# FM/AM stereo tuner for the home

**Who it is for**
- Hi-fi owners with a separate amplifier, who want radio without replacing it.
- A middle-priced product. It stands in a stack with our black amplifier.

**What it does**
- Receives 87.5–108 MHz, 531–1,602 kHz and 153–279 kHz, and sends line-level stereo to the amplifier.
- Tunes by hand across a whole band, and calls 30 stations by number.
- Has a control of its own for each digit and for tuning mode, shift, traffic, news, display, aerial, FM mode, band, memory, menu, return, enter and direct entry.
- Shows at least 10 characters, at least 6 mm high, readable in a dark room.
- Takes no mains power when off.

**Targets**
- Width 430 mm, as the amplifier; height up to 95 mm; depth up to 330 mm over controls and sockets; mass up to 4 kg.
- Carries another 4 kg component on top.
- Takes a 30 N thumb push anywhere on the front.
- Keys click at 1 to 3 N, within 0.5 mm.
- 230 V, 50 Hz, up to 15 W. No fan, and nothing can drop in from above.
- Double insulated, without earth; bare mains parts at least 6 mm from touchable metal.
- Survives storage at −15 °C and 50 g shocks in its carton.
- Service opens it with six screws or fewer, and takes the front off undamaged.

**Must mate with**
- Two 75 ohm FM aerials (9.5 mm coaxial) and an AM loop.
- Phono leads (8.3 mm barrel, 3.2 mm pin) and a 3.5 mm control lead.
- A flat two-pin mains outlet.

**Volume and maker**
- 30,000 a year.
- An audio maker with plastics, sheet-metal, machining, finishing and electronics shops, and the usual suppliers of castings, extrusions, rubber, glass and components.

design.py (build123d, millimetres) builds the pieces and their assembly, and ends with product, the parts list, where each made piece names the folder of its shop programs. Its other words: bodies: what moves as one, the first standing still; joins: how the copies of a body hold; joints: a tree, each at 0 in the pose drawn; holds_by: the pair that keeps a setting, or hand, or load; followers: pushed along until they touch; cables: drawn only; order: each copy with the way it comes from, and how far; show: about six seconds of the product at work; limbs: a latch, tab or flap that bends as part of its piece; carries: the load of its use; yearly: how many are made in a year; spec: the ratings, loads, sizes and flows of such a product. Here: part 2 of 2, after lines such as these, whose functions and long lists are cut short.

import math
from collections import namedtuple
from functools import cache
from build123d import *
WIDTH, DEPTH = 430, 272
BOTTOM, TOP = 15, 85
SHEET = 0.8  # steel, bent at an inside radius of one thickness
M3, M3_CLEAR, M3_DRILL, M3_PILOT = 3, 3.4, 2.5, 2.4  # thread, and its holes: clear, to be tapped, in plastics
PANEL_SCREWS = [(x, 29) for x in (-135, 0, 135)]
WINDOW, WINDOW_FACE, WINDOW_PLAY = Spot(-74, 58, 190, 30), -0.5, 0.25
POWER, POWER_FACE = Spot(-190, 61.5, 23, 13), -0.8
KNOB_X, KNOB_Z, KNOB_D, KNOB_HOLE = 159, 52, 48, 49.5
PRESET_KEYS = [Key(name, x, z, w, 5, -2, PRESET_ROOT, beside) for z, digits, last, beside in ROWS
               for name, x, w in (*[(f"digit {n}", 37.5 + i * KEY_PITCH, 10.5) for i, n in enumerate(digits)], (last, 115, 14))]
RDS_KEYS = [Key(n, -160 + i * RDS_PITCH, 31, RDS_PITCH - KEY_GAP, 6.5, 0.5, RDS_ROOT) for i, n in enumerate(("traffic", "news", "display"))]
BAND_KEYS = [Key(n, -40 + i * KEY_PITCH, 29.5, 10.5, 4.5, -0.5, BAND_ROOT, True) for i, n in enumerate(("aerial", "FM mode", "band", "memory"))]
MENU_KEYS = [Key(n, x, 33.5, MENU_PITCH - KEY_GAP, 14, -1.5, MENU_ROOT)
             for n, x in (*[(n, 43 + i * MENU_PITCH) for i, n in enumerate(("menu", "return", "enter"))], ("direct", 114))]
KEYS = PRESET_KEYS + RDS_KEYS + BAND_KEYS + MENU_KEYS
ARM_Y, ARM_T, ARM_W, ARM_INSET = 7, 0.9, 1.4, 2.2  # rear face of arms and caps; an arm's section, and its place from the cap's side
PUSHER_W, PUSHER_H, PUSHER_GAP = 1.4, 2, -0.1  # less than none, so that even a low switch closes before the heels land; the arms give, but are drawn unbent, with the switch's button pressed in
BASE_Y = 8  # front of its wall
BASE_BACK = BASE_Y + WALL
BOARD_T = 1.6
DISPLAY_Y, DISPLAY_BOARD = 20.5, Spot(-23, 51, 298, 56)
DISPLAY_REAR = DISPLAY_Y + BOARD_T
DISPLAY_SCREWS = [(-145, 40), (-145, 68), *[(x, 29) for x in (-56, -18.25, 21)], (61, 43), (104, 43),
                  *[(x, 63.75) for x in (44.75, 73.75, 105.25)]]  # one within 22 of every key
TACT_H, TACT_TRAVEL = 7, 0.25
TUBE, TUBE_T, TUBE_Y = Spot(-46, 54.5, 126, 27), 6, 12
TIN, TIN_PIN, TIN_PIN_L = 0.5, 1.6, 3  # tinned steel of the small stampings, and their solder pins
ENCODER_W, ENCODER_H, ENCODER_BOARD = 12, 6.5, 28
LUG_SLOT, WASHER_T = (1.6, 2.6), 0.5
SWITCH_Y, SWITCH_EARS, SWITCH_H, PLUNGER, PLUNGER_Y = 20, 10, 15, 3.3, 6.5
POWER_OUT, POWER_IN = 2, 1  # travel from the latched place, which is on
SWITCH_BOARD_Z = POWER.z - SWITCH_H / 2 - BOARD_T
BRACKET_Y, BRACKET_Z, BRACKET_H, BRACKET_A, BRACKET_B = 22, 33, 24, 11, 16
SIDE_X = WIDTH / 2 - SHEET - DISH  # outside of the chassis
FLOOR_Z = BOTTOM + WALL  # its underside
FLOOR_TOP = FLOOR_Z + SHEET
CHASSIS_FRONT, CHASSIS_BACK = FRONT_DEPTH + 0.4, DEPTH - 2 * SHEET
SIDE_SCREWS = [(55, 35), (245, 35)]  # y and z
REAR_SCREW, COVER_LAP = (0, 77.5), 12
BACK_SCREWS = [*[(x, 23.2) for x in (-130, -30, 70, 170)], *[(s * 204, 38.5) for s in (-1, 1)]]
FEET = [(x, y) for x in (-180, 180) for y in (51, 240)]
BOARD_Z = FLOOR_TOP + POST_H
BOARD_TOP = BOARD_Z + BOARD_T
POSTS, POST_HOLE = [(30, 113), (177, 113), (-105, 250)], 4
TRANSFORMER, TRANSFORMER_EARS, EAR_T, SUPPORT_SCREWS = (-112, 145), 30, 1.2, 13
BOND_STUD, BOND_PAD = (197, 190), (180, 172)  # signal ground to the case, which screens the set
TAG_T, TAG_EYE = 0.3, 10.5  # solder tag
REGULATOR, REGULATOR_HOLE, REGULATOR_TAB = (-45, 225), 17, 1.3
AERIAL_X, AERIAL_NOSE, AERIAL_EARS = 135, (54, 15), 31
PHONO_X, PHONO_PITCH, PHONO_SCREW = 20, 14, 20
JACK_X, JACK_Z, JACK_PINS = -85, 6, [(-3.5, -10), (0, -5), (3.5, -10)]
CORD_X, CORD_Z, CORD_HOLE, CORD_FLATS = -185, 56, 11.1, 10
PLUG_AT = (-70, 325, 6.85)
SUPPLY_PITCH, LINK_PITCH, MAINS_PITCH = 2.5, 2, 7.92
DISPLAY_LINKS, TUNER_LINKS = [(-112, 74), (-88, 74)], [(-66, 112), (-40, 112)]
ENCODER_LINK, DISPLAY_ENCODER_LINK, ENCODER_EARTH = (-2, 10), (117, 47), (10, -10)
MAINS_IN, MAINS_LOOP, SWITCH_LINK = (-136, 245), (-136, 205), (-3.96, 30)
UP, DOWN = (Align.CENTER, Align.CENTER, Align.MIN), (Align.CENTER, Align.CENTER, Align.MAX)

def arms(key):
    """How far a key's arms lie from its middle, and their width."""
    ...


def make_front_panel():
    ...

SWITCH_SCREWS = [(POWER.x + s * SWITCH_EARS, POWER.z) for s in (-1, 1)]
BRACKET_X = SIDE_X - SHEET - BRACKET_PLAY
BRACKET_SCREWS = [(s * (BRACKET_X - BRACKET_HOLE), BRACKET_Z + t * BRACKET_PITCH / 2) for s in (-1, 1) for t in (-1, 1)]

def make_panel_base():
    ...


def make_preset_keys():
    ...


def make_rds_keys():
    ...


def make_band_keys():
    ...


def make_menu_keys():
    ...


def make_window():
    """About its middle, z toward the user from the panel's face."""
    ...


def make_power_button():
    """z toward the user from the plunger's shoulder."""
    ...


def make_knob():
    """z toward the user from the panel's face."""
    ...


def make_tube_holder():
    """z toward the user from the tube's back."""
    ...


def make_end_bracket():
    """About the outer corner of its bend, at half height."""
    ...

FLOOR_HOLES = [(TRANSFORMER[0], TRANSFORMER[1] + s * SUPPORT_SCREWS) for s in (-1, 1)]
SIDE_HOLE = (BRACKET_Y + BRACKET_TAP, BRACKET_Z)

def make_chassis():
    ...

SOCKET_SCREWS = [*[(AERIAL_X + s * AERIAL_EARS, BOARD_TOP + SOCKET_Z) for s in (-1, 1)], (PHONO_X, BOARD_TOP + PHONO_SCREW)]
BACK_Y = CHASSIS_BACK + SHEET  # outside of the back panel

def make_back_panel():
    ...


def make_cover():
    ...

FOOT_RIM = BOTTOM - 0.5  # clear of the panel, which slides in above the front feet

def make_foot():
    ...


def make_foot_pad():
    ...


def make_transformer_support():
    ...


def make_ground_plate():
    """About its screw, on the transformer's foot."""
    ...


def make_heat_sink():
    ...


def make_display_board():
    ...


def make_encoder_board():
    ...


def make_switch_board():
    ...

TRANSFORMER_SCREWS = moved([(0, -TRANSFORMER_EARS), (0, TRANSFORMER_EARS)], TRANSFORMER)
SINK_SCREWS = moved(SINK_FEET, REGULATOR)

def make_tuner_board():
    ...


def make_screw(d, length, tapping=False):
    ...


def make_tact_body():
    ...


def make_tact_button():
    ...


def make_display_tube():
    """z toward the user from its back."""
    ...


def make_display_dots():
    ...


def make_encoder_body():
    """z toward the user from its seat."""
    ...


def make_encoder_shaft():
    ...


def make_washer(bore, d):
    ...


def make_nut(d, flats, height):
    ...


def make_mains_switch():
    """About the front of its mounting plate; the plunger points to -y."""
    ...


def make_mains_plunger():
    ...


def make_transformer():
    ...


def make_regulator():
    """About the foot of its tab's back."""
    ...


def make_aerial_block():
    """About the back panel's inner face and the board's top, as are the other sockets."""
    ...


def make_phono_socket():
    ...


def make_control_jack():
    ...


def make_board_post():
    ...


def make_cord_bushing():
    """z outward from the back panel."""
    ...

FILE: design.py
def make_mains_plug():
    """CEE 7/16; the pins point to -z."""
    with BuildPart() as plug:
        for z, w, flat, h in ((0, 35.3, 26.1, 13.7), (19, 35.3, 26.1, 13.7), (34, 17, 11, 10)):
            with BuildSketch(Plane.XY.offset(z)) as outline:
                Polygon((-w / 2 - 0.4, 0), (-flat / 2, -h / 2), (flat / 2, -h / 2), (w / 2 + 0.4, 0), (flat / 2, h / 2), (-flat / 2, h / 2), align=None)
                fillet(outline.vertices(), 2)
        loft(ruled=True)
        with Locations((0, 0, 34)):
            Cone(4.8, 4, 18, align=UP)
        for s in (-1, 1):  # the pins close in from 18.6 to 17.5
            with Locations((s * 9.3, 0, 1)):
                Cylinder(2, 20, rotation=(0, s * 1.6, 0), align=DOWN)
        fillet(plug.edges().group_by(Axis.Z)[0], 1.4)
    return plug.part

def make_solder_tag():
    with BuildPart() as tag:
        with BuildSketch():
            Circle(2.75)
            SlotCenterPoint((TAG_EYE / 2, 0), (TAG_EYE, 0), 3)
            Circle(1.6, mode=Mode.SUBTRACT)
            with Locations((TAG_EYE, 0)):
                Circle(0.7, mode=Mode.SUBTRACT)
        extrude(amount=TAG_T)
    return tag.part


def facing(x, y, z):
    """A place whose z points to the user."""
    return Location((x, y, z), (90, 0, 0))


def rearward(x, y, z):
    return Location((x, y, z), (-90, 0, 0))


def underneath(x, y, z):
    return Location((x, y, z), (180, 0, 0))


def sideways(side, x, y, z):
    return Location((side * x, y, z), (0, side * 90, 0))


ENCODER_BOARD_Y = BASE_BACK + ENCODER_H + BOARD_T
TAG_X, TAG_Z = BRACKET_SCREWS[-1]

if __name__ == "__main__":
    m3x6, m3x8 = make_screw(3, 6), make_screw(3, 8)
    tap26, tap8, tap10 = make_screw(2.6, 8, True), make_screw(3, 8, True), make_screw(3, 10, True)
    tact, button, foot, pad, post, bracket = make_tact_body(), make_tact_button(), make_foot(), make_foot_pad(), make_board_post(), make_end_bracket()
    tag, at_tube, at_switch = make_solder_tag(), facing(TUBE.x, TUBE_Y + TUBE_T, TUBE.z), Location((POWER.x, SWITCH_Y, POWER.z))
    assembly = Compound(children=[
        Location() * make_chassis(),  # Chassis-1
        Location() * make_cover(),  # Cover-1
        Location() * make_back_panel(),  # Back panel-1
        Location() * make_front_panel(),  # Front panel-1
        Location() * make_panel_base(),  # Panel base-1
        facing(WINDOW.x, 0, WINDOW.z) * make_window(),  # Window-1
        Location() * make_preset_keys(),  # Preset keys-1
        Location() * make_rds_keys(),  # RDS keys-1
        Location() * make_band_keys(),  # Band keys-1
        Location() * make_menu_keys(),  # Menu keys-1
        facing(POWER.x, PLUNGER_Y, POWER.z) * make_power_button(),  # Power button-1
        facing(KNOB_X, 0, KNOB_Z) * make_knob(),  # Knob-1
        facing(0, DISPLAY_REAR, 0) * make_display_board(),  # Display board-1
        *[facing(k.x, DISPLAY_Y, k.z) * tact for k in KEYS],  # Tactile switch
        *[facing(k.x, DISPLAY_Y - PUSHER_GAP, k.z) * button for k in KEYS],  # Tactile button
        at_tube * make_tube_holder(),  # Tube holder-1
        at_tube * make_display_tube(),  # Display tube-1
        at_tube * make_display_dots(),  # Display dots-1
        *[rearward(x, DISPLAY_REAR, z) * tap26 for x, z in DISPLAY_SCREWS],  # Board screw
        facing(KNOB_X, BASE_BACK, KNOB_Z) * make_encoder_body(),  # Encoder-1
        facing(KNOB_X, BASE_BACK, KNOB_Z) * make_encoder_shaft(),  # Encoder shaft-1
        facing(KNOB_X, BASE_Y, KNOB_Z) * make_washer(7.2, 12),  # Encoder washer-1
        facing(KNOB_X, BASE_Y - WASHER_T, KNOB_Z) * make_nut(7, 10, 2),  # Encoder nut-1
        facing(KNOB_X, ENCODER_BOARD_Y, KNOB_Z) * make_encoder_board(),  # Encoder board-1
        at_switch * make_mains_switch(),  # Mains switch-1
        at_switch * make_mains_plunger(),  # Switch plunger-1
        Location((POWER.x, SWITCH_Y, SWITCH_BOARD_Z)) * make_switch_board(),  # Switch board-1
        *[rearward(x, SWITCH_Y + SHEET, z) * tap8 for x, z in SWITCH_SCREWS],  # Tapping screw
        *[Location((s * BRACKET_X, BRACKET_Y, BRACKET_Z), (0, 90 - 90 * s, 0)) * bracket for s in (-1, 1)],  # End bracket
        rearward(TAG_X, BRACKET_Y + SHEET, TAG_Z) * Rot(0, 0, 180) * tag,  # Solder tag-1
        *[rearward(x, BRACKET_Y + SHEET + TAG_T * ((x, z) == (TAG_X, TAG_Z)), z) * tap8 for x, z in BRACKET_SCREWS],  # Tapping screw
        *[Location(p) * foot for p in FEET],  # Foot
        *[Location(p) * pad for p in FEET],  # Foot pad
        *[underneath(x, y, FOOT_RIM) * m3x6 for x, y in FEET],  # Case screw
        *[Location((x, y, FLOOR_TOP)) * post for x, y in POSTS],  # Board post
        Location((*TRANSFORMER, FLOOR_TOP)) * make_transformer_support(),  # Transformer support-1
        *[underneath(x, y, FLOOR_Z) * tap8 for x, y in FLOOR_HOLES],  # Tapping screw
        Location((0, 0, BOARD_Z)) * make_tuner_board(),  # Tuner board-1
        Location((*TRANSFORMER, BOARD_TOP)) * make_transformer(),  # Transformer-1
        Location((*TRANSFORMER_SCREWS[1], BOARD_TOP + EAR_T)) * make_ground_plate(),  # Ground plate-1
        *[Location((*p, BOARD_TOP + EAR_T + t)) * tap10 for p, t in zip(TRANSFORMER_SCREWS, (0, TIN))],  # Transformer screw
        Location((*REGULATOR, BOARD_TOP)) * make_regulator(),  # Regulator-1
        Location((*REGULATOR, BOARD_TOP)) * make_heat_sink(),  # Heat sink-1
        facing(REGULATOR[0], REGULATOR[1] - REGULATOR_TAB, BOARD_TOP + REGULATOR_HOLE) * m3x6,  # Case screw
        Location((AERIAL_X, CHASSIS_BACK, BOARD_TOP)) * make_aerial_block(),  # Aerial block-1
        Location((PHONO_X, CHASSIS_BACK, BOARD_TOP)) * make_phono_socket(),  # Phono socket-1
        Location((JACK_X, CHASSIS_BACK, BOARD_TOP)) * make_control_jack(),  # Control jack-1

        *[rearward(x, BACK_Y, z) * m3x6 for x, z in BACK_SCREWS],  # Case screw
        *[rearward(x, BACK_Y, z) * tap8 for x, z in SOCKET_SCREWS],  # Tapping screw
        *[sideways(s, SIDE_X, *SIDE_HOLE) * m3x6 for s in (-1, 1)],  # Case screw
        *[underneath(x, y, BOTTOM) * m3x6 for x, y in PANEL_SCREWS],  # Case screw
        *[underneath(x, y, BOARD_Z) * m3x6 for x, y in SINK_SCREWS],  # Case screw
        underneath(*BOND_STUD, FLOOR_Z) * m3x6,  # Case screw
        Location((*BOND_STUD, FLOOR_TOP), (0, 0, -90)) * tag,  # Solder tag-2
        Location((*BOND_STUD, FLOOR_TOP + TAG_T)) * make_nut(M3, 5.5, 2.4),  # Bond nut-1
        rearward(CORD_X, BACK_Y, CORD_Z) * make_cord_bushing(),  # Cord bushing-1
        Location(Plane(PLUG_AT, x_dir=(0, 1, 0), z_dir=(-1, 0, 0))) * make_mains_plug(),  # Mains plug-1
        *[sideways(s, SIDE_X + SHEET, y, z) * m3x8 for s in (-1, 1) for y, z in SIDE_SCREWS],  # Cover screw
        rearward(REAR_SCREW[0], DEPTH, REAR_SCREW[1]) * m3x8,  # Cover screw
    ])


def made(name, material, finish, **more):
    return {name: {"folder": name.lower().replace(" ", "_"), "material": material, "finish": finish, **more}}


def bought(what, material, finish, grams, **more):
    return {"bought": what, "material": material, "finish": finish, "grams": grams, **more}


def copies(name, first, last):
    return [f"{name}-{n}" for n in range(first, last + 1)]


def put(names, way, travel=30):
    return {"put": names if isinstance(names, list) else [n if n[0] == "@" else n + "-1" for n in names.split(", ")], "from": way, "travel": travel}


def key_limb(key):
    """A key turns about the upper third of its arms until its switch has closed; a harder push ends on switch and base."""
    pivot, half = key.root - (key.root - key.z) / 3, max(key.w / 2, arms(key)[0] + arms(key)[1] / 2) + 0.1
    top = key.z + key.h / 2 + 5 if key.beside else pivot - 3  # under the next row, or the peg's ear
    angle = math.degrees((PUSHER_GAP + TACT_TRAVEL) / (pivot - key.z + PUSHER_H / 2))
    return {"name": key.name, "of": COMB_OF[key], "box": [[key.x - half, key.face - 1, key.z - key.h / 2 - 0.1], [key.x + half, DISPLAY_Y, top]],
            "at": [key.x, ARM_Y - ARM_T / 2, pivot], "axis": RIGHT, "range": [0, round(angle, 3)]}


def wire(d, colour, *through):
    return {"d": d, "finish": f"{colour} plastic", "through": [["frame", list(at), way] for at, way in through]}


COMB_OF = {k: f"{name} keys-1" for name, keys in (("Preset", PRESET_KEYS), ("RDS", RDS_KEYS), ("Band", BAND_KEYS), ("Menu", MENU_KEYS)) for k in keys}
COMBS = sorted(set(COMB_OF.values()))
RIGHT, LEFT, REAR, FORE, ABOVE, BELOW = [1, 0, 0], [-1, 0, 0], [0, 1, 0], [0, -1, 0], [0, 0, 1], [0, 0, -1]
LIMBS = {k.name: key_limb(k) for k in KEYS}
BLACK, STEEL, CASE_PAINT = "#1b1b1d plastic", "galvanised steel DX51D", "#37373a paint"
TACT = "tactile switch 6 x 6 x 7, through-hole, 1.6 N"
ENCODER = "rotary encoder 11 mm, 20 detents, 20 pulses, shaft 20"
MAINS_SWITCH = "latching mains push switch 250 V 4 A, with mounting plate, 3.3 mm plunger"
DISPLAY = "vacuum fluorescent display tube, 15 grids, 5 x 7 dots, 30 V 1 W"
CORD_END = (CORD_X, DEPTH - 22, CORD_Z)

product = {
    "name": "FM/AM stereo tuner",
    "yearly": 30000,
    "pieces": {
        **made("Chassis", STEEL, "zinc steel"), **made("End bracket", STEEL, "zinc steel"),
        **made("Cover", "steel DC01", CASE_PAINT), **made("Back panel", "steel DC01", CASE_PAINT),
        **made("Tube holder", "steel DC01", "tinned"), **made("Ground plate", "steel DC01", "tinned"),
        **made("Front panel", "aluminium 6063-T6", "black anodised"), **made("Heat sink", "aluminium 6063-T6", "aluminium"),
        **made("Panel base", "ABS V0", BLACK), **made("Transformer support", "ABS V0", BLACK),
        **made("Preset keys", "ABS", BLACK, set=True), **made("RDS keys", "ABS", BLACK, set=True),
        **made("Band keys", "ABS", BLACK, set=True), **made("Menu keys", "ABS", BLACK, set=True),
        **made("Power button", "ABS", BLACK), **made("Knob", "ABS", BLACK), **made("Window", "acrylic", "#101214 smoked clear"),
        **made("Foot", "ABS", "chrome"),
        **made("Foot pad", "rubber", "black rubber"),
        **made("Tuner board", "FR4", "green"), **made("Display board", "FR4", "black"),  # dark behind the window
        **made("Encoder board", "FR4", "green"), **made("Switch board", "FR4", "green"),
        "Tactile switch": bought(TACT, "pa6", "black plastic", 0.25), "Tactile button": bought(TACT, "pom", "grey plastic", 0.06),
        "Display tube": bought(DISPLAY, "glass", "black plastic", 42), "Display dots": bought(DISPLAY, "glass", "#c8fff4 paint", 0.3),
        "Encoder": bought(ENCODER, "zinc steel", "zinc steel", 4, threads=[{"male": True, "d": 7, "pitch": 0.75, "from": [0, 0, 0.5], "to": [0, 0, 7]}]),
        "Encoder shaft": bought(ENCODER, "aluminium", "aluminium", 1.4),
        "Encoder washer": bought("plain washer 7.2 x 12 x 0.5", "steel", "zinc steel", 0.28),
        "Encoder nut": bought("thin panel nut M7x0.75, hexagon 10, 2 thick, brass", "brass", "nickel", 0.88,
                              threads=[{"male": False, "d": 7, "pitch": 0.75, "from": [0, 0, 0], "to": [0, 0, 2]}]),
        "Mains switch": bought(MAINS_SWITCH, "pa6", "black plastic", 8), "Switch plunger": bought(MAINS_SWITCH, "pom", "white plastic", 1),
        "Transformer": bought("safety isolating transformer EI48, 230 V to 15 V, 28 V and 4 V, 12 VA, with thermal fuse", "steel", "zinc steel", 330),
        "Regulator": bought("voltage regulator L7812, TO-220, 12 V, 1.4 W", "epoxy", "black plastic", 2),
        "Aerial block": bought("aerial terminal block, two 75 ohm coaxial connectors and two spring clips", "pa6", "black plastic", 22),
        "Phono socket": bought("twin phono socket for a board", "pa6", "nickel", 8),
        "Control jack": bought("3.5 mm jack socket for a board, 3 poles", "pa6", "black plastic", 2),
        "Board post": bought("snap-in board support 10 mm, for 4 mm holes", "pa6", "natural white nylon", 0.5),
        "Cord bushing": bought("snap-in strain relief bushing for 0.8 sheet, hole 11.1 with flats, cord 6", "pa6", "black plastic", 1.17),
        "Mains plug": bought("mains cord 1.5 m, 2 x 0.75 mm2, with moulded two-pin plug CEE 7/16, 250 V 2.5 A", "pvc", "black plastic", 96),
        "Solder tag": bought("solder tag M3, straight", "brass, tinned", "tinned", 0.105),
        "Cover screw": {"bought": "ISO7045 M3x8", "finish": "blackened steel"}, "Case screw": {"bought": "ISO7045 M3x6", "finish": "blackened steel"},
        "Bond nut": {"bought": "ISO4032 M3"},
        "Tapping screw": {"bought": "TAPPING 3x8"}, "Transformer screw": {"bought": "TAPPING 3x10"}, "Board screw": {"bought": "TAPPING 2.6x8"},
    },
    "bodies": {"frame": ["Chassis-1"], "knob": ["Knob-1", "Encoder shaft-1"], "power button": ["Power button-1", "Switch plunger-1"],
               **{f"{k.name} button": [f"Tactile button-{n}"] for n, k in enumerate(KEYS, 1)}},
    "joins": [
        *[[comb, "Panel base-1", "stake"] for comb in COMBS],  # hot, on the pegs; the spines stay cold and keep their height
        ["Front panel-1", "Panel base-1", "snap"],
        ["Knob-1", "Encoder shaft-1", "press"], ["Power button-1", "Switch plunger-1", "press"],  # on crush ribs
        *[[part, "Display board-1", "solder"] for part in (*copies("Tactile switch", 1, len(KEYS)), "Tube holder-1", "Display tube-1")],
        ["Display tube-1", "Tube holder-1", "glue"],  # two-sided tape
        ["Display dots-1", "Display tube-1", "glue"],
        ["Encoder-1", "Encoder board-1", "solder"], ["Mains switch-1", "Switch board-1", "solder"],
        *[[f"{part}-1", "Tuner board-1", "solder"] for part in ("Transformer", "Ground plate", "Regulator", "Aerial block", "Phono socket", "Control jack")],
        *[[post, part, "snap"] for post in copies("Board post", 1, len(POSTS)) for part in ("Chassis-1", "Tuner board-1")],
        *[[f"Foot pad-{n}", f"Foot-{n}", "glue"] for n in range(1, 5)], ["Cord bushing-1", "Back panel-1", "snap"],
    ],
    "joints": [
        {"name": "tuning", "type": "hinge", "on": "frame", "moves": "knob", "at": [KNOB_X, 0, KNOB_Z], "axis": REAR, "holds_by": ["Encoder-1", "Encoder shaft-1"]},
        # the switch's spring and heart cam hold the button either out or latched, not in between
        {"name": "power", "type": "slide", "on": "frame", "moves": "power button", "at": [POWER.x, SWITCH_Y, POWER.z], "axis": REAR,
         "range": [-POWER_OUT, POWER_IN], "holds_by": ["Mains switch-1", "Switch plunger-1"]},
        *[{"name": f"{k.name} switch", "type": "slide", "on": "frame", "moves": f"{k.name} button", "at": [k.x, DISPLAY_Y - TACT_H - PUSHER_GAP, k.z], "axis": REAR,
           "range": [0, TACT_TRAVEL + PUSHER_GAP]} for k in KEYS],
    ],
    "limbs": list(LIMBS.values()),
    "followers": [{"joint": f"{k.name} switch", "between": [f"Tactile button-{n}", k.name], "toward": -1} for n, k in enumerate(KEYS, 1)],
    "cables": [
        # Class II: no earth core; the mains loop is double insulated, and bare mains metal stays 6 from the case and from low voltage
        wire(6, "black", ((PLUG_AT[0] - 52, *PLUG_AT[1:]), LEFT), ((CORD_X + 10, 312, 20), [-0.5, -0.5, 0.7]), ((CORD_X, DEPTH + 6, CORD_Z), FORE), (CORD_END, FORE)),
        *[wire(2.2, colour, ((CORD_X + side, *CORD_END[1:]), FORE), ((MAINS_IN[0], MAINS_IN[1] - i * MAINS_PITCH, BOARD_TOP), BELOW))
          for i, colour, side in ((0, "blue", 1.2), (1, "brown", -1.2))],
        *[wire(2.2, "brown", ((MAINS_LOOP[0], MAINS_LOOP[1] - i * MAINS_PITCH, BOARD_TOP), ABOVE), ((-175 + 8 * i, 140, 62), FORE),
               ((POWER.x + SWITCH_LINK[0] + i * MAINS_PITCH, SWITCH_Y + SWITCH_LINK[1], SWITCH_BOARD_Z + BOARD_T), BELOW)) for i in (0, 1)],
        *[wire(1.2, "grey", ((x + i * pitch, DISPLAY_REAR, z), REAR), ((u + i * pitch, v, BOARD_TOP), BELOW))
          for (x, z), (u, v), pitch in zip(DISPLAY_LINKS, TUNER_LINKS, (SUPPLY_PITCH, LINK_PITCH)) for i in range(7)],
        *[wire(1.2, "grey", ((KNOB_X + ENCODER_LINK[0] + i * LINK_PITCH, ENCODER_BOARD_Y, KNOB_Z + ENCODER_LINK[1]), REAR),
               ((DISPLAY_ENCODER_LINK[0] + i * LINK_PITCH, DISPLAY_REAR, DISPLAY_ENCODER_LINK[1]), FORE)) for i in range(3)],
        wire(1.2, "black", ((KNOB_X + ENCODER_EARTH[0], ENCODER_BOARD_Y, KNOB_Z + ENCODER_EARTH[1]), REAR), ((TAG_X - TAG_EYE, BRACKET_Y + SHEET + TAG_T, TAG_Z), FORE)),
        wire(1.2, "black", ((*BOND_PAD, BOARD_TOP), ABOVE), ((BOND_STUD[0] - 8, BOND_PAD[1] + 3, BOARD_TOP + 9), RIGHT),
             ((BOND_STUD[0], BOND_STUD[1] - TAG_EYE, FLOOR_TOP + TAG_T), BELOW)),
    ],
    "order": [  # wires are soldered and plugged before the cover goes on; the cord's free end goes in through the back panel
        {"group": "display", "steps": [
            {"put": ["Display board-1"]}, *[put([f"Tactile switch-{n}", f"Tactile button-{n}"], FORE) for n in range(1, len(KEYS) + 1)],
            put("Tube holder", FORE), put("Display tube, Display dots", FORE)]},
        {"group": "encoder", "steps": [{"put": ["Encoder board-1"]}, put("Encoder, Encoder shaft", FORE)]},
        {"group": "switch", "steps": [{"put": ["Switch board-1"]}, put("Mains switch, Switch plunger", ABOVE)]},
        {"group": "base", "steps": [
            {"put": ["Panel base-1"]}, put(COMBS, FORE), put("@display", REAR), put(copies("Board screw", 1, len(DISPLAY_SCREWS)), REAR),
            put("@encoder", REAR, 40), put("Encoder washer", FORE), put("Encoder nut", FORE), put("@switch", REAR, 60),
            put(copies("End bracket", 1, 2), REAR), put("Solder tag", REAR), put(copies("Tapping screw", 1, 6), REAR, 60)]},
        {"group": "front", "steps": [{"put": ["Front panel-1"]}, put("Window", REAR, 45), put("@base", REAR, 70), put("Power button, Knob", FORE)]},
        {"group": "regulator", "steps": [{"put": ["Heat sink-1"]}, put("Regulator", FORE), put(["Case screw-5"], FORE)]},
        {"group": "tuner", "steps": [
            {"put": ["Tuner board-1"]}, put("@regulator", ABOVE), put(copies("Case screw", 17, 18), BELOW),
            put("Transformer, Aerial block, Phono socket, Control jack", ABOVE), put("Ground plate", ABOVE)]},
        {"put": ["Chassis-1"]}, put(copies("Board post", 1, len(POSTS)), ABOVE), put("Transformer support", ABOVE), put(copies("Tapping screw", 7, 8), BELOW),
        put(["Case screw-19"], BELOW), put(["Solder tag-2"], ABOVE), put("Bond nut", ABOVE),
        put("@tuner", ABOVE, 50), put(copies("Transformer screw", 1, 2), ABOVE, 60),
        put("Back panel", REAR), put(copies("Case screw", 6, 11) + copies("Tapping screw", 9, 11), REAR),
        put("@front", FORE, 70), put(["Case screw-12"], LEFT), put(["Case screw-13"], RIGHT), put(copies("Case screw", 14, 16), BELOW),
        put(copies("Foot", 1, 4), BELOW), put(copies("Case screw", 1, 4), BELOW), put(copies("Foot pad", 1, 4), BELOW),
        put("Mains plug", REAR), put("Cord bushing", REAR),
        put("Cover", ABOVE, 90), put(copies("Cover screw", 1, 2), LEFT), put(copies("Cover screw", 3, 4), RIGHT), put(["Cover screw-5"], REAR),
    ],
    "show": [
        {"move": {"power": POWER_IN}, "seconds": 0.2}, {"move": {"power": -POWER_OUT}, "light": False, "seconds": 0.4},
        {"move": {"power": POWER_IN}, "seconds": 0.4}, {"move": {"power": 0}, "light": True, "seconds": 0.4},
        *[{"move": {"band": angle}, "seconds": 0.3} for angle in LIMBS["band"]["range"][::-1]],
        {"move": {"tuning": 720}, "seconds": 2.5},
        *[{"move": {name: angle}, "seconds": 0.3} for name in ("memory", "digit 1", "enter") for angle in LIMBS[name]["range"][::-1]],
    ],
    "carries": [{"on": ["Cover-1"], "newtons": 50}],  # another component stacked on top
    "spec": {"size": [WIDTH, None, TOP], "grams": 3250, "volts": 230, "watts": 12},
}
